Subject: Left robot hand with a skin that can stick and let go

Hello,

Our laboratory studies how robots handle smooth, awkward objects. We need a left five-finger hand of about adult human size, with a gripping skin on the fingers, thumb and palm whose stickiness can be switched on and off. Other groups want the same hand, so we expect to take 50 a year.

Each finger must close by itself, and the thumb must lie beside the palm or swing across to meet the fingers. We need 10 N at each fingertip and 15 N at the thumb's. A grip must stay closed if the power fails. Open hand to fist should take no more than 1 s unloaded, and the hand should manage a full squeeze every 5 s for hours. Unloaded fingertips should return to within 0.2 mm.

The hand bolts to an ISO 9409-1-50-4-M6 arm flange: four M6 threads on a 50 mm circle, a 31.5 mm recess and a 6 mm dowel. From that flange to the longest fingertip we can allow 300 mm, and 95 mm across palm and fingers, leaving out the thumb. Everything bolted to the arm may weigh 850 g.

The arm supplies 24 V DC at no more than 2 A, and talks RS485. If the skin needs power, we can give it a separate 24 V feed and our own controller. Its surface must stay under 60 °C, and switching may take up to two minutes. The room is dry, at 18 to 25 °C.

We want to reach the electronics without taking the hand off the arm.

We understand that you have machining, sheet metal, welding, casting, plastic and rubber moulding and several kinds of 3D printing within reach, and suppliers for drives, springs and circuit boards.

Kind regards

## Design

**How many drives fit in a palm**

Two limits shape the layout: 95 mm across the palm and 48 W from the arm. Driving both joints of each finger, and every thumb joint, takes twelve motors. A linear servo that can give the tip force is about 13 mm wide and draws 0.85 A at 8 V. Eight abreast for the fingers would need 106 mm, and twelve at their limit would ask 82 W. I therefore use six: one for each finger and two for the thumb. The outer joints follow through links.

Tendons are the other way to drive a finger. They only pull, and a finger with a sticky skin must also be pulled off its object. A rigid rod and bar drive it both ways.

Four servos lie side by side behind the knuckles, which stand at 19.3 mm pitch. Links come in three lengths: 44.5 mm between pivots for the middle finger, 41 for index and ring, 38.5 for the little finger.

**What 10 N at a fingertip asks**

The servo's rod pulls a crank pin 8.5 mm from the knuckle. The lever is 7.0 mm with the finger straight and 5.3 mm in the fist, and the 85° of travel uses 11.4 of the servo's 12 mm. A crossed bar from the fixed knuckle bracket turns the outer link about 1.1° for each degree of knuckle.

On the middle finger the pad's force acts 84 mm from the knuckle and 39 mm from the middle joint. The knuckle needs 10 × (84 + 1.1 × 39) = 1270 N mm, or 181 N at the rod. I allow 200 N with springs and friction. In the fist the lever is shorter, but the force also passes nearer the knuckle.

The servo gives 149 N continuously and 312 N at its cut-off. Full tip force is therefore a squeeze of 0.3 s at most, after which the motor goes off and the self-locking screw holds. The same screw has to keep the grip when power fails. A squeeze leaves 2.34² × 1.2 × 0.3 = 2 J in the winding, which the case sheds at 1.5 W in 1.3 s.

The bar is loaded most on the ring finger, where its lever at the middle joint falls to about 3.95 mm and it carries 10 × 39 / 3.95 = 99 N. It is 2 mm stainless sheet, laser-cut, with both eyes reamed in one jig.

**The thumb**

One servo across the palm swings the thumb through 75° about an axis along the hand. Another, inside the thumb's housing, bends it through 35°, and two bars in series make its three bending joints move together. With the thumb spread, its pad stands roughly 100 mm from the swing axis, so 15 N asks 1.5 N m. The swing drive gives 384 N × 6.05 mm = 2.3 N m at its peak. For the bend I estimate 2.3 N m, against 260 N × 13.3 mm = 3.5 N m. Both drives have their motors folded beside the screw, which shortens the case to 27.8 mm.

The carrier round the bend servo has cheeks only 1.5 mm thick, and sideways force at the tip twists them. I make it as one fork in 7075, with a head and a bridge tying the cheeks.

**A skin that sticks without power**

Suction is the obvious candidate. A 10 mm cup at 60 kPa below atmosphere pulls under 5 N, needs a hose over every joint, and drops its object when the pump stops. I choose a shape memory resin. It is rubbery from 50 °C, moulds itself to the object, and grips when it cools below 29 °C. Warming it again releases it.

Each of the thirteen pads is an etched foil heater under a clear sheet with hexagonal pillars, 2 mm across at 2.5 mm pitch. On the aluminium links, 0.5 mm of foam keeps the heat out of the metal. The pads cover 61 cm², and at 0.45 W/cm² they take about 27 W. The servos already use 41 W of the 48, so the skin takes the separate feed offered. The foil's resistance gives its temperature, so control needs no sensor under the pads. The controller must hold 50 °C and cut off at 60 °C. A pad left on by a fault soon passes that and burns whoever touches it, so a second cut-off with its own sensors, which opens the heater feed below 60 °C, must be added before release. Room for them at the pads, and for their wires over the joints and in the trunk, whose 20 contacts are all taken, has to be worked out.

**Play, materials and processes**

The joints of fingers and thumb turn on steel pins in bronze bushes, with 0.03 mm of running play. Torsion springs in the five end joints and extension springs at the thumb's swing and bend hold that play to one side.

The frame, brackets and inner links are milled from 6061, which holds pressed pins and bushes and keeps the mass down. At 50 hands a year, moulds for the shells would hardly be used. Shells, outer links and covers are sintered in PA12, which also allows wire clips and curved walls in one piece. Printed holes come out small, so those for pins and bushes are reamed. The five rubber fingertip covers are alike and simple enough for a press mould.

Servos, heaters, dowels, extension springs, screws and connectors are bought.

**Wrist and arm**

The adapter's 50 mm body would cover screws on a 50 mm circle. A milled plate therefore goes on the arm first with its four M6 screws, and the adapter's foot follows with four M4 screws outside the body. The adapter is printed in resin.

The wrist collar holds down the rear lips of both palm shells. It slides back 3.3 mm over the adapter's nose, and the lips are 2.7 mm long. Both shells come off with the hand still on the arm.

**Wires**

A control board in the palm makes 8 V for six fused servo sockets. Heater leads meet at a second board under the frame and leave in one trunk beside the adapter. Each fingertip's pair runs through clips on the finger's back, with slack over both joints. The bend servo's lead and the housing heater's pass behind the thumb's yoke. A clamp on the bulkhead holds the bend servo's lead, the thumb's own heater lead and the supply, and a printed hood carries these three over the swing spring.

**Assembly**

Each finger is built with its bracket, servo and tail clevis, then set on the frame and held by four screws from below. Seats 0.5 mm deep take the servo's pull off those screws. The thumb follows on its bulkhead, then the wrist flange, boards, shells, collar and adapter. To replace a finger, I take off the boards, the lead clamp and the thumb first, since they lie over and under the finger servos. Its leads then unplug and it lifts out whole.

**Check against the brief**

- Fingers that close singly, thumb beside the palm: met, by one servo for each finger and one for the swing.
- Thumb across to the fingers: not shown. After 75° of swing it stands opposite the gap between index and middle finger; which fingertips its pad can meet has to be worked out before release.
- Length, 300 mm: met, 271 mm from the arm flange to the straight middle fingertip, heater tail included.
- Width, 95 mm: met, about 85 mm with the skin on.
- Adult size: met, 200 mm from wrist collar to middle fingertip, where a man's hand has about 190 mm.
- Mass, 850 g: met on estimate, about 640 g for hand, skin and adapter and 100 g for arm plate and screws. To be weighed.
- Tip forces, 10 and 15 N: to be tested. They exceed the continuous rating and rest on servo figures that the servo's maker must confirm before any are ordered.
- Open to fist in 1 s: to be tested. At free speed a finger takes 85/125 = 0.68 s and the thumb's swing 75/107 = 0.70 s.
- A squeeze every 5 s: to be tested, 1.3 s of cooling by calculation.
- Grip without power: to be tested. The servos are specified as self-locking, but their maker must confirm that the screws hold the full tip forces with the current off.
- Return within 0.2 mm: to be tested. It rests on the springs and the servos: a straight finger's pad moves 18 times as far as its rod, which must therefore return within 0.2 / 18 = 0.011 mm. That figure, too, is the maker's to confirm.
- 24 V and RS485: met, through the wrist socket's four pins.
- 2 A: to be tested. All six servos at their limit take 1.9 A if the converters reach 90%, which leaves little in hand.
- Skin under 60 °C: missed where a fault leaves a pad on, until the second cut-off is worked out, added and tested. The model lacks it, its sensors and the room for them and their wires. Without a fault: to be tested with the customer's controller, which must hold the tracks at 50 °C and cut off at 60 °C.
- Switching in two minutes: missed by calculation where the object draws little heat. I expect about 40 s to warm. Cooling below 29 °C is slowest in a 25 °C room, where the resin must shed about 4 J/cm² to still air at 0.012 W/cm², which takes 330 s, and the holding force on real objects is unknown. A resin that sets by 43 °C, after 40 s of warming and about 60 s of such cooling, and still softens at 50 °C has to be found and tested before release; failing that, I ask the customer whether a longer wait will do. The model still has the resin that sets below 29 °C.
- Electronics reached on the arm: met.
- Arm flange: met by the arm plate, with four 6.6 mm holes for M6 screws on a 50 mm circle, a 31.48 mm spigot and a 6 mm dowel hole.
- 50 a year: processes chosen for it, not costed.

The weakest points are the thin leads at the thumb and the heater tails at the knuckles. They flex on tighter radii than I would like, 720 times an hour at a squeeze every 5 s. Their life has to be tested before release, and their loops widened if they break early. The joints are unsealed, which suits only a dry room.

design.py (build123d, millimetres) builds the pieces and their assembly, and ends with product, the parts list, where each made piece names the folder of its shop programs. Its other words: bodies: what moves as one, the first standing still; joins: how the copies of a body hold; joints: a tree, each at 0 in the pose drawn; loops: pins that close a linkage; springs: their two ends; order: each copy with the way it comes from, and how far; show: about six seconds of the product at work; stands: false if it is held, hung or bolted down; mounted: what a wall, door or bench holds; part_of: the larger machine; yearly: how many are made in a year; spec: the ratings, loads, sizes and flows of such a product; drives: what moves each axis; tools: tool points with their payload; harnesses: wires and cables with their ends, holds and runs, cut to length. Part 1 of 4:

FILE: design.py
"""Left five-finger linkage hand with six linear servos and thirteen heated adhesive pads.

The hand's frame has x from the wrist face to the fingers, y toward the thumb and z out of the palm.
Each link has x along it, y along its pivots and z toward its gripping side.
"""
import cmath
import functools
import math
from bisect import bisect
from collections import namedtuple
from itertools import accumulate

from build123d import *


# ---------------------------------------------------------------- fits and threads
PIN_D, PIVOT_D, PRESS, PLAY = 2, 2.5, 0.02, 0.03  # ISO 8734 dowels: holes are reamed under where these are pressed, over where they run
PIN_FIT_D, PIN_RUN_D, PIVOT_FIT_D, PIVOT_RUN_D = PIN_D - PRESS, PIN_D + PLAY, PIVOT_D - PRESS, PIVOT_D + PLAY
BUSH_D, BUSH_L, BUSH_PRESS, BUSH_RIM, BUSH_PROUD = 4, 3.3, 0.03, 0.7, 0.45  # a bush is pressed home on its flange, which takes the side thrust
KNURL, PIN_KNURL_L, PRINT_PLAY = 0.08, 2.4, 0.25  # what sits in nylon is knurled; room beside a printed face
PIVOT_HEAD_D, PIVOT_HEAD_H, PIVOT_SLOT = 4, 0.8, (1, 0.4)
PIVOT_SEAT_D, PIVOT_NECK_D = 2.52, 2.55  # a pivot pin is pressed into one cheek by its neck, so that it turns in the bushes only
PIVOT_THREAD, PIVOT_TAP_L, LOW_HEAD, LOW_HEAD_SEAT = 1.6, 3.6, (3, 0.5), 0.6  # the pin is tapped for a low-head screw on its other side
SMALL_HEAD_SEAT = 3.3
LEAD_IN = 0.3
PITCHES = {1.6: 0.35, 2: 0.4, 2.5: 0.45, 3: 0.5, 4: 0.7}
CLEARANCES = {1.6: 1.8, 2: 2.2, 2.5: 2.7, 3: 3.4, 4: 4.5, 6: 6.6}
SINK = 2.24  # head of an ISO 10642 screw, in diameters

# ---------------------------------------------------------------- wrist
COLLAR_D, COLLAR_X, COLLAR_RIM_D = 56, (11.5, 23.5), 52
FLANGE_D, FLANGE_X, FLANGE_PLAY = 48, (14, 20.5), 0.06
COLLAR_SCREW_X, COLLAR_SCREW_SINK = 17.2, 2.6
STUB_D, STUB_BORE, STUB_FLOOR_X, STUB_PCD = 38, 27, 17.5, 32.5
SOCKET_ANGLE = 245  # the adapter's screws lie 45 degrees to each side of the socket, so that they and their key pass it
DOWEL_D, DOWEL_L, STUB_DOWEL_ANGLES, FOOT_DOWELS = 3, 10, (65, 235), [(10, 27), (-8, -27)]  # two at each end of the adapter, which fits one way only
DOWEL_FLOAT = 0.3  # the foot's second dowel lies in a slot that points at the first, and has this much room each way along it
SKIRT_D, SKIRT_BORE, SKIRT_END_X = 44, 38, 33.5
SOCKET_X, SOCKET_PANEL, SOCKET_HOLE_D, SOCKET_SEATS = -17.5, (20.2, 23), 12.4, (15.6, 20)  # GX12 socket in the adapter's far side, its ring in the open
SUPPLY_WAY_Z, SUPPLY_WAY_D = 6.8, 12  # the supply lead's plug passes it
WRIST_SCREWS, WRIST_DOWEL_Z = [(s * y, z) for y, z in ((4, -9.6), (5.8, -3)) for s in (-1, 1)], -5
WIRE_WAY_ANGLE, WIRE_WAY_R, WIRE_WAY_W = 135, 19.5, 8  # from the top, over the little finger's side
TIE_X, TIE_ANGLE, TIE_HOLE_D = 29.5, 157, 3.4  # for the cable tie that relieves the heater leads
ADAPTER_D, ADAPTER_X, ADAPTER_PLAY = 50, (-37, 13.5), 0.3
ADAPTER_NOSE_D, ADAPTER_NOSE_X = 47.4, 10.7  # the collar slides back over it and frees both shells while the hand is on the arm
NOTCH_W, NOTCH_X, NOTCH_R, NOTCH_ANGLES = 16, 0.5, 1.5, (45, 135, 225, 315)
ADAPTER_FLOOR, ADAPTER_BORE, WASHER = 6, 22, (3.2, 7, 0.5)  # ISO 7089 M3
ARM_D, ARM_PCD, ARM_HEAD_SEAT, ARM_PILOT, ARM_DOWEL_D = 63, 50, (11, 6.3), (31.48, 3), 6  # ISO 9409-1-50-4-M6
ARM_PLATE_T, ARM_PLATE_BORE, ARM_PLATE_SPIGOT = 9.5, 27, 2  # the plate goes on the arm first
FOOT_W, FOOT_R, FOOT_T, FOOT_SCREW, FOOT_WASHER = 54, 6, 8, (20, 26.5), (4.3, 9, 0.8)  # a straight driver reaches these screws past collar and palm

# ---------------------------------------------------------------- palm
WALL, SEAM = 1.8, 0.16
CROWN_R, CROWN_Y, CROWN_TILT, CROWN_FRONT = 200, 2, 5, (112, 17.5)  # the palm's face is part of a cylinder
CROWN_FROM_X = 40
# x, near side, far side, back, near shoulder, far shoulder, near heel, far heel, fullness of the near and far heel, seam on the near side
PALM_ROWS = [
    (23.5, -28, 28, -28, 28, 28, 28, 28, 2, 2, -3),
    (32, -29, 31.5, -26, 25, 26, 28, 26, 2, 2.2, -3.5),
    (40, -31.5, 36, -25, 22, 23, 28, 23, 2.2, 2.6, -4.5),
    (55, -36.5, 41.5, -23.5, 17, 18, 23, 16, 2.3, 3.4, -7),  # the back stands 1 clear of the skin board's sockets and plugs
    (70, -38.5, 43, -21.5, 14, 13, 18, 11, 2.6, 4, -11),
    (88, -39.5, 43.5, -20.3, 11, 11, 13, 9, 3, 4, -14),
    (106, -39.5, 43.5, -20, 10, 11, 10, 8, 3, 4, -15),
    (125, -39, 44, -20, 10, 11, 9, 6, 3, 5, -15),
]
PALM_FRONT = [(112, -45), (113.3, 0), (110, 50)]  # arc of the palm shell's front edge
THUMB_OPENING = [(34, 55), (34, 11, 5), (52, 8.3, 30), (77.5, 8.8, 11), (81.4, 55)]
KNUCKLE_OPENING = [(114, -2.5), (121.5, -4.5, 3), (124, -13, 6), (124, -25), (135, -25), (135, 5), (114, 5)]
SIDE_SCREW_X, SIDE_SCREW_Z, RAIL_SCREW_X, RAIL_SCREW_Z = 31, {-1: -6.5, 1: 3}, 101, -8
BOSS_D, SCREW_RECESS = 6, 0.5
BACK_SCREWS = [(80, -8.2), (80, 20)]
PALM_POSTS, PALM_POST_D = [(109, -13.9), (109, 23.6)], 5.6
INSERT_D, INSERT_L = 3, 3

# ---------------------------------------------------------------- frame
FRAME_END_X, FRAME_Z, SEAT_DEPTH, SEAT_PLAY, SEAT_R = 114, (-15, -12), 0.5, 0.1, 1.6
FRAME_PLAN = [(20.5, -9), (44.3, -9, 8), (44.3, -24, 2), (75, -31, 20), (92, -33.2, 20), (FRAME_END_X, -33.2, 1), (FRAME_END_X, 37.5, 3),
              (64, 37.5), (50, 36.8, 3), (44.3, 29, 2), (44.3, 9, 8), (20.5, 9)]
TONGUE_END_X, TONGUE_W, TONGUE_TOP = 32, 18, 0
WALL_X, PAD_TOP, PAD_RAMP = (44.3, 50.7), -6, 6  # a cross beam under the bulkhead leads the ribs into the neck
TOE_W, TOE_END, TOE_R = 8.4, -4.4, 3  # the plate goes on under each bracket
RAIL = (95, 107, -33.2, -30, -5)  # x from, to, y from, to, top
RIB_ENDS, RIB_W, RIB_TOP, RIB_ROOT = (104, 110, 104), 3, -4, (55.5, 5.2)  # a rib runs between each two servos; its root: the end, and the width
BOARD_POSTS, BOARD_POST_D, BOARD_Z = (94, 106, 94), 4, 6.5  # x of the post on each rib
BOARD_X, BOARD_Y, BOARD_T, BOARD_NOTCH = (82, 111), (-31, 36), 1, 7
INLET_Y, SERVO_VOLTS, SERVO_AMPS = 3.2, 8, 0.85
SERVO_SOCKETS = {"index": ("J2", 31.5), "middle": ("J3", 23), "ring": ("J4", -8), "little": ("J5", -25), "swing": ("J6", -16.5), "bend": ("J7", 14.5)}
SUPPLY_PINS = {"+24V": "red", "GND": "black", "A": "yellow", "B": "green"}
SERVO_PINS = {"+8V": "red", "GND": "black", "TX": "yellow", "RX": "brown"}
SKIN_BOARD_X, SKIN_BOARD_Y, SKIN_BOARD_T, SKIN_SCREW_X, LINER_T = (47, 62.5), (-21.5, 27), 0.8, 58.5, 0.25  # under the frame: every heater's lead plugs in here
# socket, its edge of the board (1: toward the fingers), its place on that edge, and its heaters
SKIN_SOCKETS = {"index": ("J2", 1, 22, ("TIP1", "LINK1")), "middle": ("J3", 1, 13.6, ("TIP2", "LINK2")), "ring": ("J4", 1, -2, ("TIP3", "LINK3")),
                "little": ("J5", 1, -17.2, ("TIP4", "LINK4")), "palm": ("J6", -1, 7, ("UPPER", "LOWER")), "thumb": ("J7", -1, 15, ("TIP5", "LINK5")),
                "housing": ("J8", -1, 22, ("HOUSING",))}
TRUNK_Y, TRUNK_PINS = -9.2, [net for *_, heaters in sorted(SKIN_SOCKETS.values(), key=lambda socket: socket[1]) for net in (heaters[0], "RETURN", *heaters[1:])][::-1]
LEAD_CLAMP_X, LEAD_CLAMP_Y, LEAD_CLAMP_W, LEAD_CLAMP_T = 100, (-23, 36.5), 6, 2.7  # a strip under the frame clamps the four fingers' heater leads
LEAD_WAYS, LEAD_WAY_D, LEAD_CLAMP_SCREWS = (34, 17.5, -1, -20.3), 1.8, (29.5, 9, -16.5)
LEAD_CLAMP_HOLE_D = 2.4  # ISO 273 medium, for the scatter of the printed strip's length
HEATER_AMPS, HEATER_FLUX = 0.4, 0.45  # W/cm2 that bring a pad to 50 C in about 40 s
HEATER_CM2 = {"TIP": 3.5, "LINK": 3.5, "UPPER": 12, "LOWER": 8, "HOUSING": 6}

# ---------------------------------------------------------------- servos
STROKE_SPARE, ROD_D, ROD_OUT, STUD_D, STUD_L = 0.3, 4, 1, 3, 4
TAIL_W, TAIL_R = 4, 2.7
Servo = namedtuple("Servo", "tail length left right height stroke rod_end")  # tail pin to case, case, its sides from the rod, and the length of its rod end
INLINE = Servo(3.5, 47.5, 6.6, 6.6, 10.8, 12, 12)
FOLDED = Servo(4.5, 27.8, 5.4, 5.4, 20, 10, 15)  # its motor lies beside the screw
SHANK_L, ROD_END_D, BLADE_T, BLADE_H, ROD_EYE_R, EYE_R = 6.7, 4.4, 2.8, 2.6, 2.4, 2.2
FORK_GAP, FORK_R, CRANK_PIN_L = 3.1, 2.5, 10  # a rod end's pin is held close on both sides
CLEVIS_L, CLEVIS_W, CLEVIS_GAP, CLEVIS_FLOOR, TAIL_Z = 6, 8, 4.2, 3.2, -3.2
CLEVIS_TOE, CLEVIS_SCREW_X = (9.5, 3.5), (0, 6.4)  # the foot goes on under the servo: its end and thickness

# ---------------------------------------------------------------- fingers
FINGER_PITCH, INDEX_Y, KNUCKLE_Z = 19.3, 33.2, -9.5
KNUCKLE_RANGE = (2, 87)
Size = namedtuple("Size", "proximal bar pad")
SHORT, MEDIUM, LONG = Size(38.5, 37.7, 20.3), Size(41, 40.1, 22.2), Size(44.5, 43.4, 22.2)
DISTAL_SHORT, DISTAL_MEDIUM, DISTAL_LONG = 25, 27.5, 30  # middle joint to fingertip
Finger = namedtuple("Finger", "name x fan size distal bend")
FINGERS = [Finger("index", 125.5, 1, MEDIUM, DISTAL_MEDIUM, 26.5), Finger("middle", 127, -1, LONG, DISTAL_LONG, 27),
           Finger("ring", 127.5, -3, MEDIUM, DISTAL_LONG, 24.5), Finger("little", 125, -5, SHORT, DISTAL_SHORT, 22)]
CRANK = (5, 6.9)  # a lever of 7 mm when the finger is straight; its pin is reamed across both cheeks
CRANK_FOOT = [(3, 5.4), (5.9, 1.5), (9.7, 1.5), (9.7, 6.1), (7.5, 6.1), (7.5, 6.9)]  # joins the fork's lugs to cheek and roof
ANCHOR_R, ANCHOR_ANGLE, LUG_R, LUG_ANGLE = 6.4, -31, 6, 58  # the bar's pins on bracket and distal link
BAR_T, BAR_W, BAR_EYE_R, SLOT_W, BAR_RISE = 2, 2.6, 2.1, 2.3, 0.7  # a finger bar's shank lies toward the gripping side, clear of the spring
LINK_W, CHANNEL_W, TONGUE = 16, 11, 10  # a link, the room in it, and what lies in that room
LINK_TOP, LINK_BACK, LINK_ROOF, LINK_R, LINK_BACK_R = 7.9, (-6.4, -4.2), 1.8, 5.5, 3
LINK_HEEL, LINK_HEEL_R, LINK_NOSE, WINDOW_X, WINDOW_R = 5.5, 4, 7, 9.5, 4.5
COVER_T, COVER_RIB, COVER_X, COVER_GAP, COVER_SCREW = 1.2, 3.3, 10, 5, (12.6, 3.6)
COVER_LUG_Y, COVER_LUG_R, COVER_PILOT_D, COVER_END_SCREW = 1.6, 2.2, 1.35, (-11, -0.6)  # the end screw takes the push of the spring
BRACKET_R, BRACKET_FOOT, BRACKET_SCREW_X = 4, (-18, 1.5), (-14.7, -8.3)  # foot: its heel, which bears on the end of its seat, and its top
ANCHOR_W = 8  # the bracket's nose leaves a way beside it, in which the fingertip's wires pass round the smooth hub
CLIP_R, CLIP_BORE, CLIP_MOUTH, CLIP_L, CLIP_LIFT = 1.7, 1.5, 0.7, 5, 1  # clips on the finger's back; the two soft wires go in one by one
COVER_CLIP, DISTAL_CLIP_X = (-18, 3.5), 14  # x from the middle joint, y
HUB_R, ROOT_TOP, ROOT_END, ROOT_R = 3.5, 7.6, 8.5, 4.5
LUG_END, LUG_EDGE_R = 4.5, 1  # between the cheeks the tongue is square, so that the bar's pin has its full wall from end to end
DISTAL_NECK, SHOULDER_X = (11.4, -3.5, 7.6), 10.3  # width, back and top of the step between tongue and body
DISTAL_ROWS = [(0, 13.2, -3.8, 7.7), (0.25, 13.6, -3.8, 7.9), (0.5, 14, -3.8, 8.1), (0.75, 14.4, -3.8, 8.4), (1, 14.8, -3.6, 9.1)]  # share, width, back, top
DISTAL_WINDOW, DISTAL_SLOT = (12, 7.5, 2.5), (9.8, 3.6, 5)  # length, width, floor
TIP_Z, TIP_BEND, TIP_R, TIP_WALL = 9, 8, 5, 1.3
# x, width, depth, drop of the gripping face
TIP_ROWS = [(0, 15, 12.8, 0), (3, 15, 12.4, 0), (10, 15, 10.3, 0), (14, 14.2, 9.1, 0), (17, 12.6, 8.2, 0), (19.5, 10.2, 7.4, 0), (21, 7.6, 6.6, 0.6), (21.7, 5, 5.4, 1.8)]
TIP_RIBS, RIB_PITCH, RIB_DEPTH, CORE_L = (11, 6), 1.6, 0.3, 19
STRUT = [(-10, -3.4, 1.2), (-7, -3.4), (-6.4, -1.2, 1), (0, -1.2), (0, -2.8), (9, -2.8, 1), (9, -7.6, 1), (0, -10), (-10, -10, 1.5)]
STRUT_PIN = (-4.5, -7.8)
SPRING_WIRE, SPRING_R, SPRING_PITCH, SPRING_WIND, SPRING_LEGS = 0.6, 2.7, 0.62, 9 * 360 + 45, (8, 5)  # music wire EN 10270-1 DH, 2400 MPa
SPRING_LEAN, SPRING_SEAT, SPRING_ROOM, SPRING_PRELOAD = 4.5, 31.2, (6.8, 3.5), 103  # its legs' angles in the two links, its room, and how far it is wound up as drawn
END_PLAY = 0.2  # of a digit's last joint. One knurled bush goes right through nylon link and spring, and its turned length sets this

# ---------------------------------------------------------------- thumb: x as the hand's, z outward from the swing axis
SWING_Y, SWING_Z, SWING, SWING_RANGE, BEND_RANGE = 23.5, 10, 18, (0, 75), (-27, 8)
SWING_X, SWING_CRANK, SWING_TAIL = 59.3, 5.5, (-30.1, 7.4)
POST_X, POST_R, BULKHEAD_TOP = (46.3, 54.8), 5.3, 2.3
ARM_PLAN = [(44.3, -29.8, 2), (53, -32.6, 6), (63.3, -32.6), (63.3, -26.6), (56.5, -26.2, 4), (50.7, -22.9, 2.6)]  # the arm that holds the swing servo's tail
BULKHEAD_SCREWS = (-19, 0, 23.5)
CLAMP_Y, CLAMP_Z, CLAMP_H, CLAMP_SCREW_Y = (3.2, 18), 6.8, 5, 9.1
CLAMP_WAYS = {"supply": (5.6, 3.2), "bend": (12.1, 2.2), "thumb": (15, 1.9)}
GUARD_Z, GUARD_T, GUARD_GAP, GUARD_R, GUARD_FOOT = 5, 1.3, 0.6, 3.5, -2.5  # the clamp's base is a hood that leads the wires over the swing spring
GUARD_LIP, GUARD_LIP_Y = 2, 15  # its lip ends short of the milled corner at the post
FENCE_Y, FENCE_H = (16, 16.9), 2  # it keeps the wires from slipping off the hood's end
SHAFT_D, SWING_BUSH_D, SWING_BUSH_L = 4, 5.5, 8  # the shaft is fast in the post; the front bush lies under the crank and bears 290 N, 9 MPa
LUG_GAP = 0.5  # from the yoke to the post
YOKE_X, YOKE_R, YOKE_BRIDGE, YOKE_HALF, YOKE_CHEEK_R = (37.3, 63.3), 4, (6.5, 10.3), 6.8, 3.8
# Two extension springs keep the pins of swing and bend on one side of their play, against the thumb's weight
Coil = namedtuple("Coil", "wire d free rate tension")  # free length inside the loops; N a mm; initial tension in N
SWING_COIL, BEND_COIL = Coil(0.6, 4, 40, 0.5, 2.7), Coil(0.5, 3, 25, 0.85, 2.3)
SWING_LEVER, SWING_LEVER_T, SWING_HOOK, SWING_SPRING_X = (5.4, -5.9), 2.5, (-25, -2), 42.1
BEND_HOOKS, BEND_SPRING_Y = [(57, 8.4), (76, 30)], 5.55  # on yoke and carrier
HOOK_L, HOOK_NECK, HOOK_AT = 6, (1, 0.8), 4.8  # DIN 1469 pin: its neck, and the neck's middle from the driven end
BASE, MIDDLE = (51.5, 14), (88.7, 53.2)  # pivots, 54 apart
EAR_R, EAR_ANGLE, NOSE_PIN_R, NOSE_PIN_ANGLE = 7.8, 138, 4.2, 33  # fixed pins of the two bars
THUMB_LINK_ANGLE, THUMB_END = 7, (33, 6.7)
THUMB_BAR_PIN, TIP_BAR_PIN = (2.2, 5.6), (-0.5, 5.2)
THUMB_ROD_PIN = (3.5, 11.3)  # it and the long bar's pin are reamed through both cheeks
THUMB_FORK_FOOT = [(3.5, 8.8), (9.3, 8.8), (9.3, 12.8), (3.5, 12.8)]
THUMB_SPRING_LEAN, THUMB_SPRING_SEAT = 13.4, 48.4
THUMB_LINK_TOP, THUMB_LINK_BACK, THUMB_WINDOWS, THUMB_COVER_X = 14.6, (-4, 2.6), (9, 26), (13.5, 30)  # the cover laps the spring's leg by 4
THUMB_LINK_SIDE = [(3, -6), (-3, -2.4, 3), (-4.7, 5, 12), (-1.5, 12.5, 4), (8, 14), (9, 16), (31, 16), (36.8, 8.5, 4), (36.8, 2, 2.5), (30, -6)]
THUMB_TIP_AT, THUMB_TIP_ANGLE = (4.7, 10), 5
THUMB_SERVO_Y, LONG_BAR_T, LONG_BAR_W, LONG_BAR_Y = -1.8, 1.5, 3.6, 3.8  # the long bar is pushed, with 200 N
THUMB_COVER_SCREWS, THUMB_COVER_RIB = [(16.5, 5.8), (23, 5.8)], 2.6
# The carrier is one fork, with x along the bend servo from the base pivot. Head and bridge tie its cheeks against the twist of 60 N across the tip
CARRIER_ANGLE, CHEEK_Y, CHEEK_PAD_Y, NOSE_R, CARRIER_R = 34, (7.3, 8.8), 10, 4.3, 2.6
CARRIER_HEAD, CARRIER_BRIDGE, CARRIER_CORNER_R = (33.7, 39, 9.2, 15.4), (16, 27, -6.2), 1.6  # x from, to, z from, to; x from, to, top
CHEEK_CORNERS = [((15, -5.6), 2.6), ((27.5, -4.7), 2.6)]  # centre and radius, under the bridge
CHEEK_PAD_CORNERS = [((15, -3.6), 2.6), ((27.5, -2.7), 2.6), ((38, 11), 2.6), ((27, 11), 2.6)]
HOUSING_HALF, HOUSING_WALL, HOUSING_ROUND, HOUSING_SEAT = 12, 1.6, (5, 7), 11.7
HOUSING = [(35, 0, 7), (38, 19, 12), (46, 33.5, 8), (81.5, 56.5, 6), (93, 31.5, 7), (66, 10, 12), (62, 0, 7)]
HOUSING_ROOT = {-1: [(30, 9), (40, 11.5), (51, 6.6, 8), (58, 8.4), (64.5, 9), (69, 12), (75, -5), (30, -5)],
                1: [(30, 9), (40, 11.5), (50, 6.4, 4), (58, 12.8), (69, 14.3), (75, -5), (30, -5)]}
HOUSING_MOUTH = [(74.5, 60), (75.5, 48), (84, 36), (100, 36), (100, 60)]
HOUSING_SCREWS, HOUSING_TIE, HOUSING_CABLE = [(43.3, 14), (49, 10.3)], (86, 30.6), (43.5, 29)

# ---------------------------------------------------------------- skin
FOIL, FILM, GLUE = 0.2, 0.1, 0.03  # a heater is etched foil between polyimide films: its thickness at a track, and between tracks
BACKING, BACKING_D = 0.5, 20.4  # foam keeps a heater's warmth out of its aluminium link
TRACK, GAP, RING_D, RINGS, TAB_W = 1.35, 0.45, 21, 4, 4.4
FLAT_W, WRAP, SKIN_WRAP = 5, 66, 90  # the flat of a digit, and how far heater and skin are bent round each corner
THUMB_PAD_X, TIP_PAD_X, LINK_TAB = 20.2, 8.3, 0.5
TIP_TAIL, TAPE_X, TAPE_T, TAPE_TOP = [(11.4, 90), (2.85, 73), (19, 0)], (3, 10), 0.1, -5.4  # the tail: straight, then bend; it lies on a wrap of tape
FOLD_R = 2.3
SHEET, PILLAR_AF, PILLAR_H, PILLAR_PITCH = 0.6, 2, 0.9, 2.5
Pad = namedtuple("Pad", "outline turn side tabs pitch bare")  # the tracks run square to turn; the end tracks go on as tabs on that side; bare: how much of each end has no pillars
UPPER_PAD = Pad([(88, 31.5, 4), (107, 31.5, 2), (106, 7, 40), (110.5, -31, 2), (89.5, -31, 5), (87, -3, 40)], 90, -1, (3, 5.5), 2.1, (3, 3))
LOWER_PAD = Pad([(43, -0.5, 1), (64, -4.5, 30), (84, -2.5, 2), (79, -29.5, 6), (55, -23, 20), (41, -14, 3)], -5, 1, (9, 7), 2.65, (0, 0))
THUMB_PAD = Pad([(48.5, 19.5, 3), (57, 27, 8), (68, 45.5, 5), (80, 45, 6), (85.5, 30.5, 6), (56, 10.5, 3)], 52, 1, (6, 4), 2.3, (0, 3))
PAD_MARGIN, HEM_RISE, SKIN_W = 1.4, 0.9, 18.6
SKIN_CORNER = (6.3, -3)  # a finger's skin is cut back to here, so that a key reaches the cover screws

# ================================================================ geometry that several pieces use
LOW = (Align.CENTER, Align.CENTER, Align.MIN)
HIGH = (Align.CENTER, Align.CENTER, Align.MAX)
X, Y, Z = Vector(1, 0, 0), Vector(0, 1, 0), Vector(0, 0, 1)
CUT = Mode.SUBTRACT

# kind: drill, ream, tap, counterbore or countersink; a blind drilled, reamed or tapped hole ends in the drill's point
Bore = namedtuple("Bore", "at along d depth kind blind", defaults=("drill", False))


def polar(r, angle, centre=(0, 0)):
    return (centre[0] + r * math.cos(math.radians(angle)), centre[1] + r * math.sin(math.radians(angle)))


def turned(point, angle, centre=(0, 0)):
    p = complex(*point) * cmath.rect(1, math.radians(angle)) + complex(*centre)
    return (p.real, p.imag)


def heading(a, b):
    return math.degrees(math.atan2(b[1] - a[1], b[0] - a[0]))


def pivot(point, angle=0, y=0):
    """The frame of a link that is pinned at point (x, z) and raised by angle."""
    return Pos(point[0], y, point[1]) * Rot(0, -angle, 0)


def aimed(at, way):
    return Plane(origin=at, z_dir=way).location


def across(point, y):
    return (point[0], y, point[1])


def side_plane(y):
    """Sketches on it are in x and z; they extrude toward -y."""
    return Plane.XZ.offset(-y)


def outline(corners, inset=0):
    """A polygon of corners (x, y) or (x, y, radius), moved inward by inset."""
    points = [complex(*c[:2]) for c in corners]
    way = math.copysign(1, sum((a.conjugate() * b).imag for a, b in zip(points, points[1:] + points[:1])))
    inward = [way * 1j * (b - a) / abs(b - a) for a, b in zip(points, points[1:] + points[:1])]
    points = [p + inset * (m + n) / (1 + (m.conjugate() * n).real) for p, m, n in zip(points, inward[-1:] + inward, inward)]
    with BuildSketch(mode=Mode.PRIVATE) as sketch:
        Polygon(*[(p.real, p.imag) for p in points][::int(way)], align=None)
        for p, corner in zip(points, corners):
            if len(corner) > 2:
                fillet(sketch.vertices().sort_by_distance((p.real, p.imag, 0))[0], max(corner[2] - inset, 0.3))
    return sketch.sketch


def web(*circles):
    """Circles (centre, radius), given anticlockwise, and what lies between their tangents."""
    corners = []
    for (a, ra), (b, rb) in zip(circles, circles[1:] + circles[:1]):
        normal = heading(a, b) - math.degrees(math.acos((ra - rb) / math.dist(a, b)))
        corners += [polar(ra, normal, a), polar(rb, normal, b)]
    with BuildSketch(mode=Mode.PRIVATE) as sketch:
        with BuildLine():
            for a, b, c in zip(corners[::2], corners[1::2], corners[2::2] + corners[:1]):
                TangentArc(b, c, tangent=Line(a, b) % 1)
        make_face()
    return sketch.sketch


def section(x, width, back, top, top_r, back_r):
    """A digit's rounded cross-section at x."""
    fit = min(1, (top - back - 0.2) / (top_r + back_r), (width - 0.4) / 2 / max(top_r, back_r))
    half, top_r, back_r = width / 2, top_r * fit, back_r * fit
    return Plane.YZ.offset(x) * outline([(-half, back, back_r), (half, back, back_r), (half, top, top_r), (-half, top, top_r)])


def block(x0, x1, y0, y1, z0, z1):
    return Solid.make_box(abs(x1 - x0), abs(y1 - y0), abs(z1 - z0), Plane((min(x0, x1), min(y0, y1), min(z0, z1))))


def rod(at, along, d, length):
    return Solid.make_cylinder(d / 2, length, Plane(origin=at, z_dir=along))


def pilot(bore):
    """Diameter and full depth of the drill that starts a bore."""
    if bore.kind == "tap":
        return round(bore.d - PITCHES[bore.d], 2), bore.depth + (2 if bore.blind else 4) * PITCHES[bore.d]
    if bore.kind == "ream":
        return round(bore.d - 0.2, 1), bore.depth + (0.6 if bore.blind else 1.2)
    return bore.d, bore.depth


def cutters(bores):
    """What the drills, reamers and taps take away."""
    solids = []
    for b in bores:
        plane = Plane(origin=b.at, z_dir=b.along)
        if b.kind == "countersink":
            solids.append(Solid.make_cone(b.d / 2, 0, b.d / 2, plane))
            if b.depth:
                solids.append(rod(b.at, -b.along, b.d, b.depth))
            continue
        solids.append(rod(b.at, b.along, b.d, b.depth))
        if b.blind:
            d, depth = pilot(b)
            solids += [rod(b.at, b.along, d, depth)] * (d < b.d) + [Solid.make_cone(d / 2, 0, 0.3 * d, plane.offset(depth))]
    return solids


def sunk(at, along, size, depth, recess=0, hole=None):
    """Clearance hole and countersink for an ISO 10642 screw."""
    return [Bore(at, along, hole or CLEARANCES[size], depth), Bore(at, along, SINK * size, recess, "countersink")]


def pivot_bores(point, side):
    """For a pivot pin whose head lies on that side of a link, and its screw on the other."""
    return [pin_bore(point, LINK_W / 2, PIVOT_SEAT_D), Bore(across(point, side * LINK_W / 2), -side * Y, PIVOT_HEAD_D + 0.2, PIVOT_HEAD_H, "counterbore"),
            Bore(across(point, -side * LINK_W / 2), side * Y, SMALL_HEAD_SEAT, LOW_HEAD_SEAT, "counterbore")]


def pin_bore(point, half, d=PIN_FIT_D):
    return Bore(across(point, -half), Y, d, 2 * half, "ream")


def chamfered(bore):
    """A through bore with a lead-in at both ends."""
    return [bore, *(Bore(Vector(bore.at) + bore.along * depth, bore.along * way, bore.d + 2 * LEAD_IN, 0, "countersink") for depth, way in ((0, 1), (bore.depth, -1)))]


def pin_seat(at, along, d, depth, blind=False):
    """A reamed hole with a lead-in on the side from which its pin is pressed."""
    return chamfered(Bore(at, along, d, depth, "ream", blind))[:2]


def bush_seat(point, half):
    return chamfered(pin_bore(point, half, BUSH_D))


def between(rows, x):
    """The row at x, on smooth curves that pass through the given rows without overshoot."""
    rates = [[(v - u) / (b[0] - a[0]) for u, v in zip(a, b)] for a, b in zip(rows, rows[1:])]
    slopes = [rates[0], *([2 * p * q / (p + q) if p * q > 0 else 0 for p, q in zip(a, b)] for a, b in zip(rates, rates[1:])), rates[-1]]
    k = min(max(bisect([r[0] for r in rows], x) - 1, 0), len(rows) - 2)
    h = rows[k + 1][0] - rows[k][0]
    t = (x - rows[k][0]) / h
    return [(1 + 2 * t) * (1 - t) ** 2 * a + t * (1 - t) ** 2 * h * p + t * t * (3 - 2 * t) * b + t * t * (t - 1) * h * q
            for a, b, p, q in zip(rows[k], rows[k + 1], slopes[k], slopes[k + 1])]


# ================================================================ wrist
def radial(angle):
    """Outward from the wrist's axis, at that angle from the top over the little finger's side."""
    return Vector(0, -math.sin(math.radians(angle)), math.cos(math.radians(angle)))


QUARTERS = (0, 90, 180, 270)
COLLAR_BORES = [Bore(X * COLLAR_SCREW_X + radial(a) * COLLAR_D / 2, -radial(a), d, depth, kind)
                for a in QUARTERS for d, depth, kind in ((CLEARANCES[2.5], 5, "drill"), (4.8, COLLAR_SCREW_SINK, "counterbore"))]
STUB_HOLES = [radial(SOCKET_ANGLE + 45 + a) * STUB_PCD / 2 for a in QUARTERS]
STUB_DOWELS = [radial(a) * STUB_PCD / 2 for a in STUB_DOWEL_ANGLES]
FLANGE_BORES = [
    *(Bore(at, X, 3, 7, "tap", True) for at in STUB_HOLES),
    *(b for at in STUB_DOWELS for b in pin_seat(at, X, DOWEL_D - PRESS, DOWEL_L / 2, blind=True)),
    *(Bore((STUB_FLOOR_X, *at), X, CLEARANCES[3], FLANGE_X[1] - STUB_FLOOR_X) for at in WRIST_SCREWS),
    Bore((STUB_FLOOR_X, 0, WRIST_DOWEL_Z), X, PIVOT_RUN_D, FLANGE_X[1] - STUB_FLOOR_X, "ream"),
    Bore((STUB_FLOOR_X, 0, SUPPLY_WAY_Z), X, SUPPLY_WAY_D, FLANGE_X[1] - STUB_FLOOR_X),
    *(Bore(X * COLLAR_SCREW_X + radial(a) * FLANGE_D / 2, -radial(a), 2.5, 5.5, "tap", True) for a in QUARTERS),
    *(Bore((SIDE_SCREW_X, s * SKIRT_D / 2, SIDE_SCREW_Z[s]), -s * Y, 2, 5, "tap") for s in (-1, 1)),
    Bore(X * TIE_X + radial(TIE_ANGLE) * SKIRT_D / 2, -radial(TIE_ANGLE), TIE_HOLE_D, 4),
]


def make_collar():
    (x0, x1), (f0, f1), r, rim, seat, c = COLLAR_X, FLANGE_X, COLLAR_D / 2, COLLAR_RIM_D / 2, FLANGE_D / 2, LEAD_IN
    with BuildPart() as collar:
        with BuildSketch():
            Polygon((x0, rim), (f0, rim), (f0, seat), (f1 - c, seat), (f1, seat + c), (f1, rim), (x1 - c, rim), (x1, rim + c),
                    (x1, r - c), (x1 - c, r), (x0 + 2 * c, r), (x0, r - 2 * c), align=None)
        revolve(axis=Axis.X)
        add(cutters(COLLAR_BORES), mode=CUT)
    return collar.part


def make_wrist_flange():
    (f0, f1), r, c = FLANGE_X, (FLANGE_D - FLANGE_PLAY) / 2, LEAD_IN
    with BuildPart() as flange:
        with BuildSketch():
            Polygon((0, STUB_BORE / 2), (STUB_FLOOR_X, STUB_BORE / 2), (STUB_FLOOR_X, 0), (f1, 0), (f1, SKIRT_BORE / 2),
                    (SKIRT_END_X, SKIRT_BORE / 2), (SKIRT_END_X, SKIRT_D / 2 - c), (SKIRT_END_X - c, SKIRT_D / 2), (f1, SKIRT_D / 2), (f1, r),
                    (f0 + c, r), (f0, r - c), (f0, STUB_D / 2), (c, STUB_D / 2), (0, STUB_D / 2 - c), align=None)
        revolve(axis=Axis.X)
        with BuildSketch(Plane(origin=(0, 0, 0), x_dir=radial(WIRE_WAY_ANGLE), z_dir=X)):  # way for the heater leads
            with Locations((WIRE_WAY_R + 5, 0)):
                SlotCenterToCenter(10, WIRE_WAY_W)
        extrude(amount=SKIRT_END_X, mode=CUT)
        add(cutters(FLANGE_BORES), mode=CUT)
    return flange.part


ARM_X = ADAPTER_X[0] - ARM_PLATE_T
ARM_HOLES = [X * ADAPTER_X[0] + radial(a) * ARM_PCD / 2 for a in NOTCH_ANGLES]
FOOT_HOLES = [Vector(ADAPTER_X[0], s * FOOT_SCREW[0], t * FOOT_SCREW[1]) for s in (-1, 1) for t in (-1, 1)]
PLATE_DOWELS, SOCKET_WAY = [Vector(ADAPTER_X[0], *at) for at in FOOT_DOWELS], radial(SOCKET_ANGLE)
ADAPTER_DOWEL_BORES = [b for at in STUB_DOWELS for b in pin_seat(at, -X, DOWEL_D + PLAY, ADAPTER_FLOOR)]
FOOT_DOWEL_BORES = pin_seat(PLATE_DOWELS[0], X, DOWEL_D + PLAY, FOOT_T)
FOOT_SLOT = Plane(origin=PLATE_DOWELS[1], x_dir=PLATE_DOWELS[0] - PLATE_DOWELS[1], z_dir=X)
ADAPTER_BORES = [
    *(Bore(at, -X, CLEARANCES[3], ADAPTER_FLOOR) for at in STUB_HOLES),
    *(Bore(at - X * ADAPTER_FLOOR, -X, WASHER[1] + 2 * PRINT_PLAY, -ADAPTER_X[0]) for at in STUB_HOLES),
    *(Bore(at, X, CLEARANCES[4], FOOT_T) for at in FOOT_HOLES),
    Bore(X * SOCKET_X, SOCKET_WAY, SOCKET_HOLE_D, ADAPTER_D),
    *(Bore(X * SOCKET_X + SOCKET_WAY * r, SOCKET_WAY * side, d, 4) for r, side, d in zip(SOCKET_PANEL, (-1, 1), SOCKET_SEATS)),
]
ARM_PLATE_BORES = [
    *(Bore(at, -X, *size) for at in ARM_HOLES for size in ((CLEARANCES[6], ARM_PLATE_T), (*ARM_HEAD_SEAT, "counterbore"))),
    *(Bore(at, -X, 4, ARM_PLATE_T, "tap") for at in FOOT_HOLES),
    *(b for at in PLATE_DOWELS for b in pin_seat(at, -X, DOWEL_D - PRESS, DOWEL_L / 2, blind=True)),
    Bore((ARM_X, 0, ARM_PCD / 2), X, ARM_DOWEL_D, ARM_PLATE_T, "ream"),
]


def foot_outline(x):
    return Plane.YZ.offset(x) * outline([(s * FOOT_W / 2, t * ARM_D / 2, FOOT_R) for s, t in ((-1, -1), (1, -1), (1, 1), (-1, 1))])


def make_adapter():
    (x0, x1), r, bore, foot = ADAPTER_X, ADAPTER_D / 2, (STUB_D + ADAPTER_PLAY) / 2, ADAPTER_X[0] + FOOT_T
    nose, step, c = ADAPTER_NOSE_D / 2, ADAPTER_NOSE_X, 2 * LEAD_IN
    with BuildPart() as adapter:
        extrude(foot_outline(x0), amount=FOOT_T)
        with BuildSketch():
            Polygon((foot, 0), (x1, 0), (x1, nose - c), (x1 - c, nose), (step, nose), (step, r - c), (step - c, r), (foot + 1, r), (foot, r + 1), align=None)
        revolve(axis=Axis.X)
        with BuildSketch():
            Polygon((x0, 0), (x1, 0), (x1, bore + 1), (x1 - 1, bore), (0, bore), (0, ADAPTER_BORE / 2), (-ADAPTER_FLOOR, ADAPTER_BORE / 2),
                    (-ADAPTER_FLOOR, bore), (x0 + 0.6, bore), (x0, bore + 0.6), align=None)
        revolve(axis=Axis.X, mode=CUT)
        with BuildSketch(*[Plane(origin=X * NOTCH_X + radial(a) * ADAPTER_BORE / 2, x_dir=X, z_dir=radial(a)) for a in NOTCH_ANGLES]):
            RectangleRounded(2 * x1, NOTCH_W, NOTCH_R, align=(Align.MIN, Align.CENTER))
        extrude(amount=r, mode=CUT)
        with BuildSketch(FOOT_SLOT):
            SlotCenterToCenter(2 * DOWEL_FLOAT, DOWEL_D + PLAY)
        extrude(amount=FOOT_T, mode=CUT)
        chamfer(adapter.edges(Select.LAST).group_by(Axis.X)[0], LEAD_IN)
        add(cutters(ADAPTER_BORES + ADAPTER_DOWEL_BORES + FOOT_DOWEL_BORES), mode=CUT)
    return adapter.part


def make_arm_plate():
    with BuildPart() as plate:
        extrude(foot_outline(ARM_X), amount=ARM_PLATE_T)
        add([rod(X * ARM_X, -X, *ARM_PILOT), rod(X * ADAPTER_X[0], X, STUB_D, ARM_PLATE_SPIGOT)])
        chamfer(plate.edges().sort_by(Axis.X)[0], LEAD_IN)
        add([rod((0, 0, 0), -X, ARM_PLATE_BORE, ARM_D), *cutters(ARM_PLATE_BORES)], mode=CUT)
    return plate.part


# ================================================================ palm
CROWN = Pos(CROWN_FRONT[0], 0, CROWN_FRONT[1]) * Rot(0, CROWN_TILT, 0) * Pos(-CROWN_FRONT[0], 0, 0)


def palm_height(x, y):
    """The palm's face: the crown, which runs out into the round collar."""
    top = CROWN_FRONT[1] + (CROWN_FRONT[0] - x) * math.tan(math.radians(CROWN_TILT))
    rise = COLLAR_D / 2 - CROWN_FRONT[1] - (CROWN_FRONT[0] - COLLAR_X[1]) * math.tan(math.radians(CROWN_TILT))
    sag = (CROWN_R - math.sqrt(CROWN_R ** 2 - (y - CROWN_Y) ** 2)) / math.cos(math.radians(CROWN_TILT))
    wrist = (max(CROWN_FROM_X - x, 0) / (CROWN_FROM_X - COLLAR_X[1])) ** 2
    return top + rise * wrist - sag * (1 - wrist)


def palm_curve(x, side):
    """Points (y, z) round the palm (side 1) or the back (side -1) at x, from the little finger's edge to the thumb's."""
    _, y0, y1, back, *rest = between(PALM_ROWS, x)
    (w0, w1), (n0, n1) = (rest[:2], (2, 2)) if side > 0 else (rest[2:4], rest[4:6])
    quarter = lambda n: [(math.cos(t) / r, math.sin(t) / r) for t in (k * math.pi / 160 for k in range(81))
                         for r in [(abs(math.cos(t)) ** n + math.sin(t) ** n) ** (1 / n)]]
    shares = [(y0 + w0 * (1 - u), v) for u, v in quarter(n0)]
    if y1 - w1 - y0 - w0 > 0.01:
        shares += [(y0 + w0 + (y1 - w1 - y0 - w0) * k / 40, 1) for k in range(1, 41)]
    shares += [(y1 - w1 * (1 - u), v) for u, v in quarter(n1)[-2::-1]]
    return [complex(y, v * (palm_height(x, y) if side > 0 else back)) for y, v in shares]


def shell_section(x, side, count=32):
    """The wall of a shell at x."""
    palm, back, seam = palm_curve(x, 1), palm_curve(x, -1), between(PALM_ROWS, x)[-1] + side * SEAM / 2
    k = next(k for k, p in enumerate(back) if p.imag < seam)
    start = back[k - 1] + (back[k] - back[k - 1]) * (seam - back[k - 1].imag) / (back[k] - back[k - 1]).imag
    fine = [start, *back[k - 2:0:-1], *palm] if side > 0 else [start, *back[k + 1:]]
    ways = [v / abs(v) for v in (side * (back[k - 1] - back[k]), *(b - a for a, b in zip(fine, fine[2:])), -side * 1j)]
    run = [0, *accumulate(abs(b - a) for a, b in zip(fine, fine[1:]))]
    spots = [(min(bisect(run, s := run[-1] * k / count), len(run) - 1) - 1, s) for k in range(count + 1)]
    curves = []
    for points in (fine, [p - side * 1j * way * WALL for p, way in zip(fine, ways)]):
        even = [points[i] + (points[i + 1] - points[i]) * (s - run[i]) / (run[i + 1] - run[i]) for i, s in spots]
        ends = [Vector(0, way.real, way.imag) * run[-1] / count for way in (ways[0], ways[-1])]
        curves.append(Edge.make_spline([Vector(x, p.real, p.imag) for p in even], ends, parameters=list(range(count + 1)), scale=False))
    return Face(Wire([curves[0], Edge.make_line(curves[0] @ 1, curves[1] @ 1), curves[1], Edge.make_line(curves[1] @ 0, curves[0] @ 0)]))


def shell_sections(side, count=22):
    return [shell_section(PALM_ROWS[0][0] + (PALM_ROWS[-1][0] - PALM_ROWS[0][0]) * k / count, side) for k in range(count + 1)]


def flank(x, z, side):
    """Where a screw's head lies in the shell's side."""
    curve = [p for p in palm_curve(x, math.copysign(1, z)) if p.real * side > 0]
    return (x, min(curve, key=lambda p: abs(p.imag - z)).real - side * SCREW_RECESS, z)


def back_z(x, y):
    return min(palm_curve(x, -1), key=lambda p: abs(p.real - y)).imag


SEAM_ANGLE = math.degrees(math.asin(-PALM_ROWS[0][-1] / (COLLAR_D / 2)))
SIDE_SCREWS = [(flank(SIDE_SCREW_X, SIDE_SCREW_Z[s], s), -s * Y) for s in (-1, 1)]
RAIL_SCREW = (flank(RAIL_SCREW_X, RAIL_SCREW_Z, -1), Y)
UNDER_SCREWS = [((x, y, back_z(x, y) + SCREW_RECESS), Z) for x, y in BACK_SCREWS + PALM_POSTS]


def lip_profile():
    """The lip of a shell, which the collar holds down."""
    x0, x1, inner, outer = FLANGE_X[1] + 0.3, COLLAR_X[1], COLLAR_RIM_D / 2 - 0.15 - WALL, COLLAR_RIM_D / 2 - 0.15
    return outline([(x0, inner), (x1 + WALL, inner), (x1 + WALL, outer + 1.3), (x1 + 0.1, outer + 1.3), (x1 + 0.1, outer), (x0 + LEAD_IN, outer), (x0, outer - LEAD_IN)])


def side_boss(at, way):
    """It lies on the flange's skirt."""
    return rod(Vector(at) + way * 1.1, way, BOSS_D - 0.6, 10) - rod((0, 0, 0), X, SKIRT_D, 40)

def make_palm_shell():
    with BuildPart() as shell:
        loft(shell_sections(1))
        extrude(Plane.XZ * outline(KNUCKLE_OPENING), amount=60, both=True, mode=CUT)
        with BuildSketch(Plane.XY.offset(KNUCKLE_OPENING[0][1])):
            with BuildLine():
                ThreePointArc(*PALM_FRONT)
                Polyline(PALM_FRONT[-1], (140, PALM_FRONT[-1][1]), (140, PALM_FRONT[0][1]), PALM_FRONT[0])
            make_face()
            add(outline(THUMB_OPENING))
        extrude(amount=COLLAR_D, mode=CUT)
        revolve(lip_profile(), Axis.X, 180 + SEAM_ANGLE - 1)
        at, way = RAIL_SCREW
        add(rod(Vector(at) + way * 0.6, way, BOSS_D, RAIL[2] - at[1] - 0.6))
        add(side_boss(*SIDE_SCREWS[1]))
        for x, y in PALM_POSTS:
            add(rod((x, y, FRAME_Z[1]), Z, PALM_POST_D, palm_height(x, y) - WALL / 2 - FRAME_Z[1]))
            add([rod((x, y, FRAME_Z[1]), Z, INSERT_D, INSERT_L), rod((x, y, FRAME_Z[1]), Z, 2.4, 2 * INSERT_L)], mode=CUT)
        add(cutters(b for at, way in (SIDE_SCREWS[1], RAIL_SCREW) for b in sunk(at, way, 2, 12, 3)), mode=CUT)
    return shell.part


def make_back_shell():
    with BuildPart() as shell:
        loft(shell_sections(-1))
        extrude(Plane.XZ * outline(KNUCKLE_OPENING), amount=60, both=True, mode=CUT)
        revolve(Rot(181 + SEAM_ANGLE, 0, 0) * lip_profile(), Axis.X, 179 - SEAM_ANGLE)
        for (x, y, z), way in UNDER_SCREWS:  # bosses under the frame
            add(rod((x, y, z + 0.5), way, BOSS_D + 0.5, FRAME_Z[0] - z - 0.5))
        add(side_boss(*SIDE_SCREWS[0]))
        add(cutters(b for at, way in (SIDE_SCREWS[0], *UNDER_SCREWS) for b in sunk(at, way, 2, 12, 3)), mode=CUT)
    return shell.part


# ================================================================ where the links stand
Pose = namedtuple("Pose", "knuckle proximal distal tip bar clevis case rod middle stroke")
FINGER_TAIL = (turned(CRANK, KNUCKLE_RANGE[1])[0] - INLINE.tail - INLINE.length - ROD_OUT - INLINE.rod_end - STROKE_SPARE, TAIL_Z - KNUCKLE_Z)
ANCHOR, LUG = polar(ANCHOR_R, ANCHOR_ANGLE), polar(LUG_R, LUG_ANGLE)


def tip_frame(length):
    return pivot((length, TIP_Z), TIP_BEND)


def extension(servo, tail, eye):
    return math.dist(tail, eye) - servo.tail - servo.length - ROD_OUT - servo.rod_end


def finger_pose(k, finger):
    knuckle = Pos(finger.x, INDEX_Y - k * FINGER_PITCH, KNUCKLE_Z) * Rot(0, 0, finger.fan)
    joint, crank = polar(finger.size.proximal, finger.bend), turned(CRANK, finger.bend)
    span = math.dist(joint, ANCHOR)
    lug = heading(joint, ANCHOR) + 360 - math.degrees(math.acos((LUG_R ** 2 + span ** 2 - finger.size.bar ** 2) / (2 * LUG_R * span)))
    distal, aim = knuckle * pivot(joint, lug - LUG_ANGLE), heading(FINGER_TAIL, crank)
    return Pose(knuckle, knuckle * pivot((0, 0), finger.bend), distal, distal * tip_frame(finger.distal),
                knuckle * pivot(ANCHOR, heading(ANCHOR, polar(LUG_R, lug, joint))), knuckle * pivot(FINGER_TAIL), knuckle * pivot(FINGER_TAIL, aim),
                knuckle * pivot(crank, aim), knuckle * pivot(joint, finger.bend), extension(INLINE, FINGER_TAIL, crank))


POSES = [finger_pose(k, finger) for k, finger in enumerate(FINGERS)]

# ================================================================ frame
def on_rib(k, x):
    """The place at x that lies midway between the servos of fingers k and k + 1."""
    return (x, sum(p.knuckle.position.Y + (x - f.x) * math.tan(math.radians(f.fan)) for p, f in zip(POSES[k:k + 2], FINGERS[k:])) / 2)


SEAT_Z, BULKHEAD_MID_X = FRAME_Z[1] - SEAT_DEPTH, sum(WALL_X) / 2
BOARD_HOLES, SKIN_BOARD_HOLES = [on_rib(k, x) for k, x in enumerate(BOARD_POSTS)], [on_rib(k, SKIN_SCREW_X) for k in (1, 2)]
BRACKET_SCREWS = [tuple((p.knuckle * Pos(x, 0)).position)[:2] for p in POSES for x in BRACKET_SCREW_X]
CLEVIS_SCREWS = [tuple((p.clevis * Pos(x, 0)).position)[:2] for p in POSES for x in CLEVIS_SCREW_X]
LEAD_CLAMP_HOLES = [(LEAD_CLAMP_X, y) for y in LEAD_CLAMP_SCREWS]
FRAME_BORES = [
    *(b for at in BRACKET_SCREWS + CLEVIS_SCREWS for b in sunk((*at, FRAME_Z[0]), Z, 2.5, 3)),
    *(b for y in BULKHEAD_SCREWS for b in sunk((BULKHEAD_MID_X, y, FRAME_Z[0]), Z, 3, PAD_TOP - FRAME_Z[0])),
    *(Bore((*at, FRAME_Z[0]), Z, 2, 3, "tap") for at in BACK_SCREWS + LEAD_CLAMP_HOLES),
    *(Bore((*at, FRAME_Z[0]), Z, 2, 3.6, "tap", True) for at in SKIN_BOARD_HOLES),
    *(Bore((*at, FRAME_Z[0]), Z, CLEARANCES[2], 3) for at in PALM_POSTS),
    *(Bore((*at, BOARD_Z), -Z, 2, 5, "tap", True) for at in BOARD_HOLES),
    *(Bore((FLANGE_X[1], *at), X, 3, 8, "tap", True) for at in WRIST_SCREWS),
    *pin_seat((FLANGE_X[1], 0, WRIST_DOWEL_Z), X, PIVOT_FIT_D, 5.5, blind=True),
    Bore((RAIL_SCREW_X, RAIL[2], RAIL_SCREW_Z), Y, 2, RAIL[3] - RAIL[2], "tap"),
]


def make_frame():
    top, heel, toe = Plane.XY.offset(FRAME_Z[1]), BRACKET_FOOT[0], CLEVIS_TOE[0]
    knuckles = [Pos(*tuple(p.knuckle.position)[:2]) * Rot(0, 0, f.fan) for p, f in zip(POSES, FINGERS)]
    with BuildPart() as frame:
        with BuildSketch(top) as plate:
            add(outline(FRAME_PLAN))
            with Locations(*[k * Pos(TOE_END, 0) for k in knuckles]):
                RectangleRounded(TOE_END - heel, TOE_W, TOE_R, align=(Align.MAX, Align.CENTER))
            fillet(plate.vertices().filter_by(lambda v: abs(v.X - FRAME_END_X) < 0.01 and RAIL[3] < v.Y < INDEX_Y), TOE_R)
        extrude(amount=FRAME_Z[0] - FRAME_Z[1])
        with BuildSketch(top):  # seats, whose ends take the servos' pull off the screws
            with Locations(*knuckles):
                with Locations((heel + SEAT_R, 0)):
                    Rectangle(-heel, TONGUE + SEAT_PLAY, align=(Align.MIN, Align.CENTER))
                    SlotCenterToCenter(TONGUE, 2 * SEAT_R, rotation=90)
                with Locations((FINGER_TAIL[0] + toe, 0)):
                    RectangleRounded(toe + CLEVIS_L / 2 + SEAT_PLAY, CLEVIS_W + 2 * SEAT_R, SEAT_R, align=(Align.MAX, Align.CENTER))
        extrude(amount=-SEAT_DEPTH, mode=CUT)
        with BuildSketch(top):  # neck, cross beam and ribs
            add(outline(FRAME_PLAN))
            Rectangle(2 * WALL_X[1], 2 * (SWING_Y + POST_R), mode=Mode.INTERSECT)
            for k, x in enumerate(RIB_ENDS):
                for end, width in ((x, RIB_W), RIB_ROOT):
                    add(web((on_rib(k, BULKHEAD_MID_X), width / 2), (on_rib(k, end), width / 2)))
        extrude(amount=RIB_TOP - FRAME_Z[1])
        with BuildSketch(Plane.XZ):  # neck and ribs slope down to the bulkhead's seat
            Polygon((WALL_X[0] - PAD_RAMP, RIB_TOP), (WALL_X[0], PAD_TOP), (WALL_X[1], PAD_TOP), (WALL_X[1] + PAD_RAMP, RIB_TOP), align=None)
        extrude(amount=2 * SWING_Y, both=True, mode=CUT)
        add([block(FLANGE_X[1], TONGUE_END_X, -TONGUE_W / 2, TONGUE_W / 2, RIB_TOP, TONGUE_TOP), block(*RAIL[:4], FRAME_Z[1], RAIL[4])])
        with BuildSketch(top):
            with Locations(*BOARD_HOLES):
                Circle(BOARD_POST_D / 2)
        extrude(amount=BOARD_Z - FRAME_Z[1])
        add(cutters(FRAME_BORES), mode=CUT)
    return frame.part


def make_lead_clamp():
    """Its face at z = 0 lies against the frame."""
    (y0, y1), t = LEAD_CLAMP_Y, LEAD_CLAMP_T
    with BuildPart() as clamp:
        with BuildSketch(Plane.YZ.offset(LEAD_CLAMP_X)):
            add(outline([(y0, 0), (y0, -t, 2), (y1, -t, 2), (y1, 0)]))
            with Locations(*[(y, 0) for y in LEAD_WAYS]):
                SlotOverall(2 * LEAD_WAY_D, LEAD_WAY_D, rotation=90, mode=CUT)
        extrude(amount=LEAD_CLAMP_W / 2, both=True)
        add(cutters(b for at in LEAD_CLAMP_HOLES for b in sunk((*at, -t), Z, 2, t, hole=LEAD_CLAMP_HOLE_D)), mode=CUT)
    return clamp.part


def board_outline():
    with BuildSketch(mode=Mode.PRIVATE) as sketch:
        with Locations((sum(BOARD_X) / 2, sum(BOARD_Y) / 2)):
            RectangleRounded(BOARD_X[1] - BOARD_X[0], BOARD_Y[1] - BOARD_Y[0], 1)
        with Locations(*[(x + 5, y) for x, y in PALM_POSTS]):
            SlotCenterToCenter(10, BOARD_NOTCH, mode=CUT)
    return sketch.sketch


def make_control_board():
    with BuildPart() as board:
        extrude(board_outline(), amount=BOARD_T)
        with Locations(*BOARD_HOLES):
            Hole(CLEARANCES[2] / 2)
    return board.part


def skin_board_blank(thickness):
    """It is fitted face down, so that its y is the hand's -y."""
    with BuildPart() as blank:
        with BuildSketch():
            with Locations((sum(SKIN_BOARD_X) / 2, -sum(SKIN_BOARD_Y) / 2)):
                RectangleRounded(SKIN_BOARD_X[1] - SKIN_BOARD_X[0], SKIN_BOARD_Y[1] - SKIN_BOARD_Y[0], 1)
            with Locations(*[(x, -y) for x, y in SKIN_BOARD_HOLES]):
                Circle(CLEARANCES[2] / 2, mode=CUT)
        extrude(amount=thickness)
    return blank.part


def make_skin_board():
    return skin_board_blank(SKIN_BOARD_T)


def make_board_liner():
    return skin_board_blank(LINER_T)


# ================================================================ servo fittings
CLEVIS_BASE = SEAT_Z - TAIL_Z
CLEVIS_BORES = [*pin_seat((0, CLEVIS_W / 2, 0), -Y, PIVOT_FIT_D, CLEVIS_W),
                *(Bore((x, 0, CLEVIS_BASE), Z, 2.5, depth, "tap") for x, depth in zip(CLEVIS_SCREW_X, (-CLEVIS_BASE - CLEVIS_FLOOR, CLEVIS_TOE[1])))]


def make_clevis():
    r, (toe, thickness) = CLEVIS_L / 2, CLEVIS_TOE
    with BuildPart() as clevis:
        with BuildSketch(Plane.XZ):
            Circle(r)
            Polygon((-r, 0), (-r, CLEVIS_BASE), (toe, CLEVIS_BASE), (toe, CLEVIS_BASE + thickness), (r, CLEVIS_BASE + thickness), (r, 0), align=None)
        extrude(amount=CLEVIS_W / 2, both=True)
        Box(2 * CLEVIS_L, CLEVIS_GAP, 2 * CLEVIS_FLOOR, mode=CUT)
        add(cutters(CLEVIS_BORES), mode=CUT)
    return clevis.part


def rod_end_bores(length):
    return [pin_bore((0, 0), BLADE_T / 2, PIVOT_RUN_D), Bore((-length, 0, 0), X, STUD_D, STUD_L + 0.8, "tap", True)]


def servo_eye(length):
    """A rod end. Its eye is at the origin; the square shank takes a spanner."""
    with BuildPart() as end:
        with BuildSketch(Plane.XZ) as side:
            Circle(ROD_EYE_R)
            Rectangle(length, BLADE_H, align=(Align.MAX, Align.CENTER))
            fillet(side.vertices().filter_by(lambda v: -ROD_EYE_R < v.X < 0), 2)
        extrude(amount=BLADE_T / 2, both=True)
        add(block(-length, SHANK_L - length, -ROD_END_D / 2, ROD_END_D / 2, -ROD_END_D / 2, ROD_END_D / 2))
        add(cutters(rod_end_bores(length)), mode=CUT)
    return end.part


def make_rod_end():
    return servo_eye(FOLDED.rod_end)


def make_short_rod_end():
    return servo_eye(INLINE.rod_end)


# ================================================================ fingers
BRACKET_BASE = SEAT_Z - KNUCKLE_Z
BRACKET_SLOT_X = -BRACKET_R - 0.5
BRACKET_BORES = [*bush_seat((0, 0), TONGUE / 2), *pin_seat(across(ANCHOR, -TONGUE / 2), Y, PIN_FIT_D, ANCHOR_W),
                 *(Bore((x, 0, BRACKET_BASE), Z, 2.5, BRACKET_FOOT[1] - BRACKET_BASE, "tap") for x in BRACKET_SCREW_X)]


def make_knuckle_bracket():
    with BuildPart() as bracket:
        with BuildSketch(Plane.XZ) as side:
            Circle(BRACKET_R)
            with Locations((0, BRACKET_BASE)):
                Rectangle(-BRACKET_FOOT[0], BRACKET_FOOT[1] - BRACKET_BASE, align=(Align.MAX, Align.MIN))
            fillet(side.vertices().filter_by(lambda v: -BRACKET_R < v.X < -2), 1.6)
        extrude(amount=TONGUE / 2, both=True)
        extrude(side_plane(ANCHOR_W - TONGUE / 2) * web(((0, 0), BRACKET_R), (ANCHOR, EYE_R)), amount=ANCHOR_W)
        add(block(BRACKET_SLOT_X, 20, -SLOT_W / 2, SLOT_W / 2, -10, 10), mode=CUT)
        add(cutters(BRACKET_BORES), mode=CUT)
    return bracket.part


def bushing(steps, bore=PIVOT_RUN_D):
    """A flanged bush; steps: each diameter, and how far it goes from the flange's face."""
    with BuildPart() as bush:
        for d, length in steps:
            Cylinder(d / 2, length, align=LOW)
        chamfer([bush.edges().sort_by(Axis.Z)[k] for k in (0, -1)], BUSH_LEAD_IN)
        Hole(bore / 2)
    return bush.part


BUSH_LEAD_IN, BUSH_FLANGE = 0.25, (BUSH_D + 2 * BUSH_RIM, BUSH_PROUD)
BUSH_STEPS = [BUSH_FLANGE, (BUSH_D + BUSH_PRESS, BUSH_L)]
KNURLED_BUSH_L = CHANNEL_W - END_PLAY
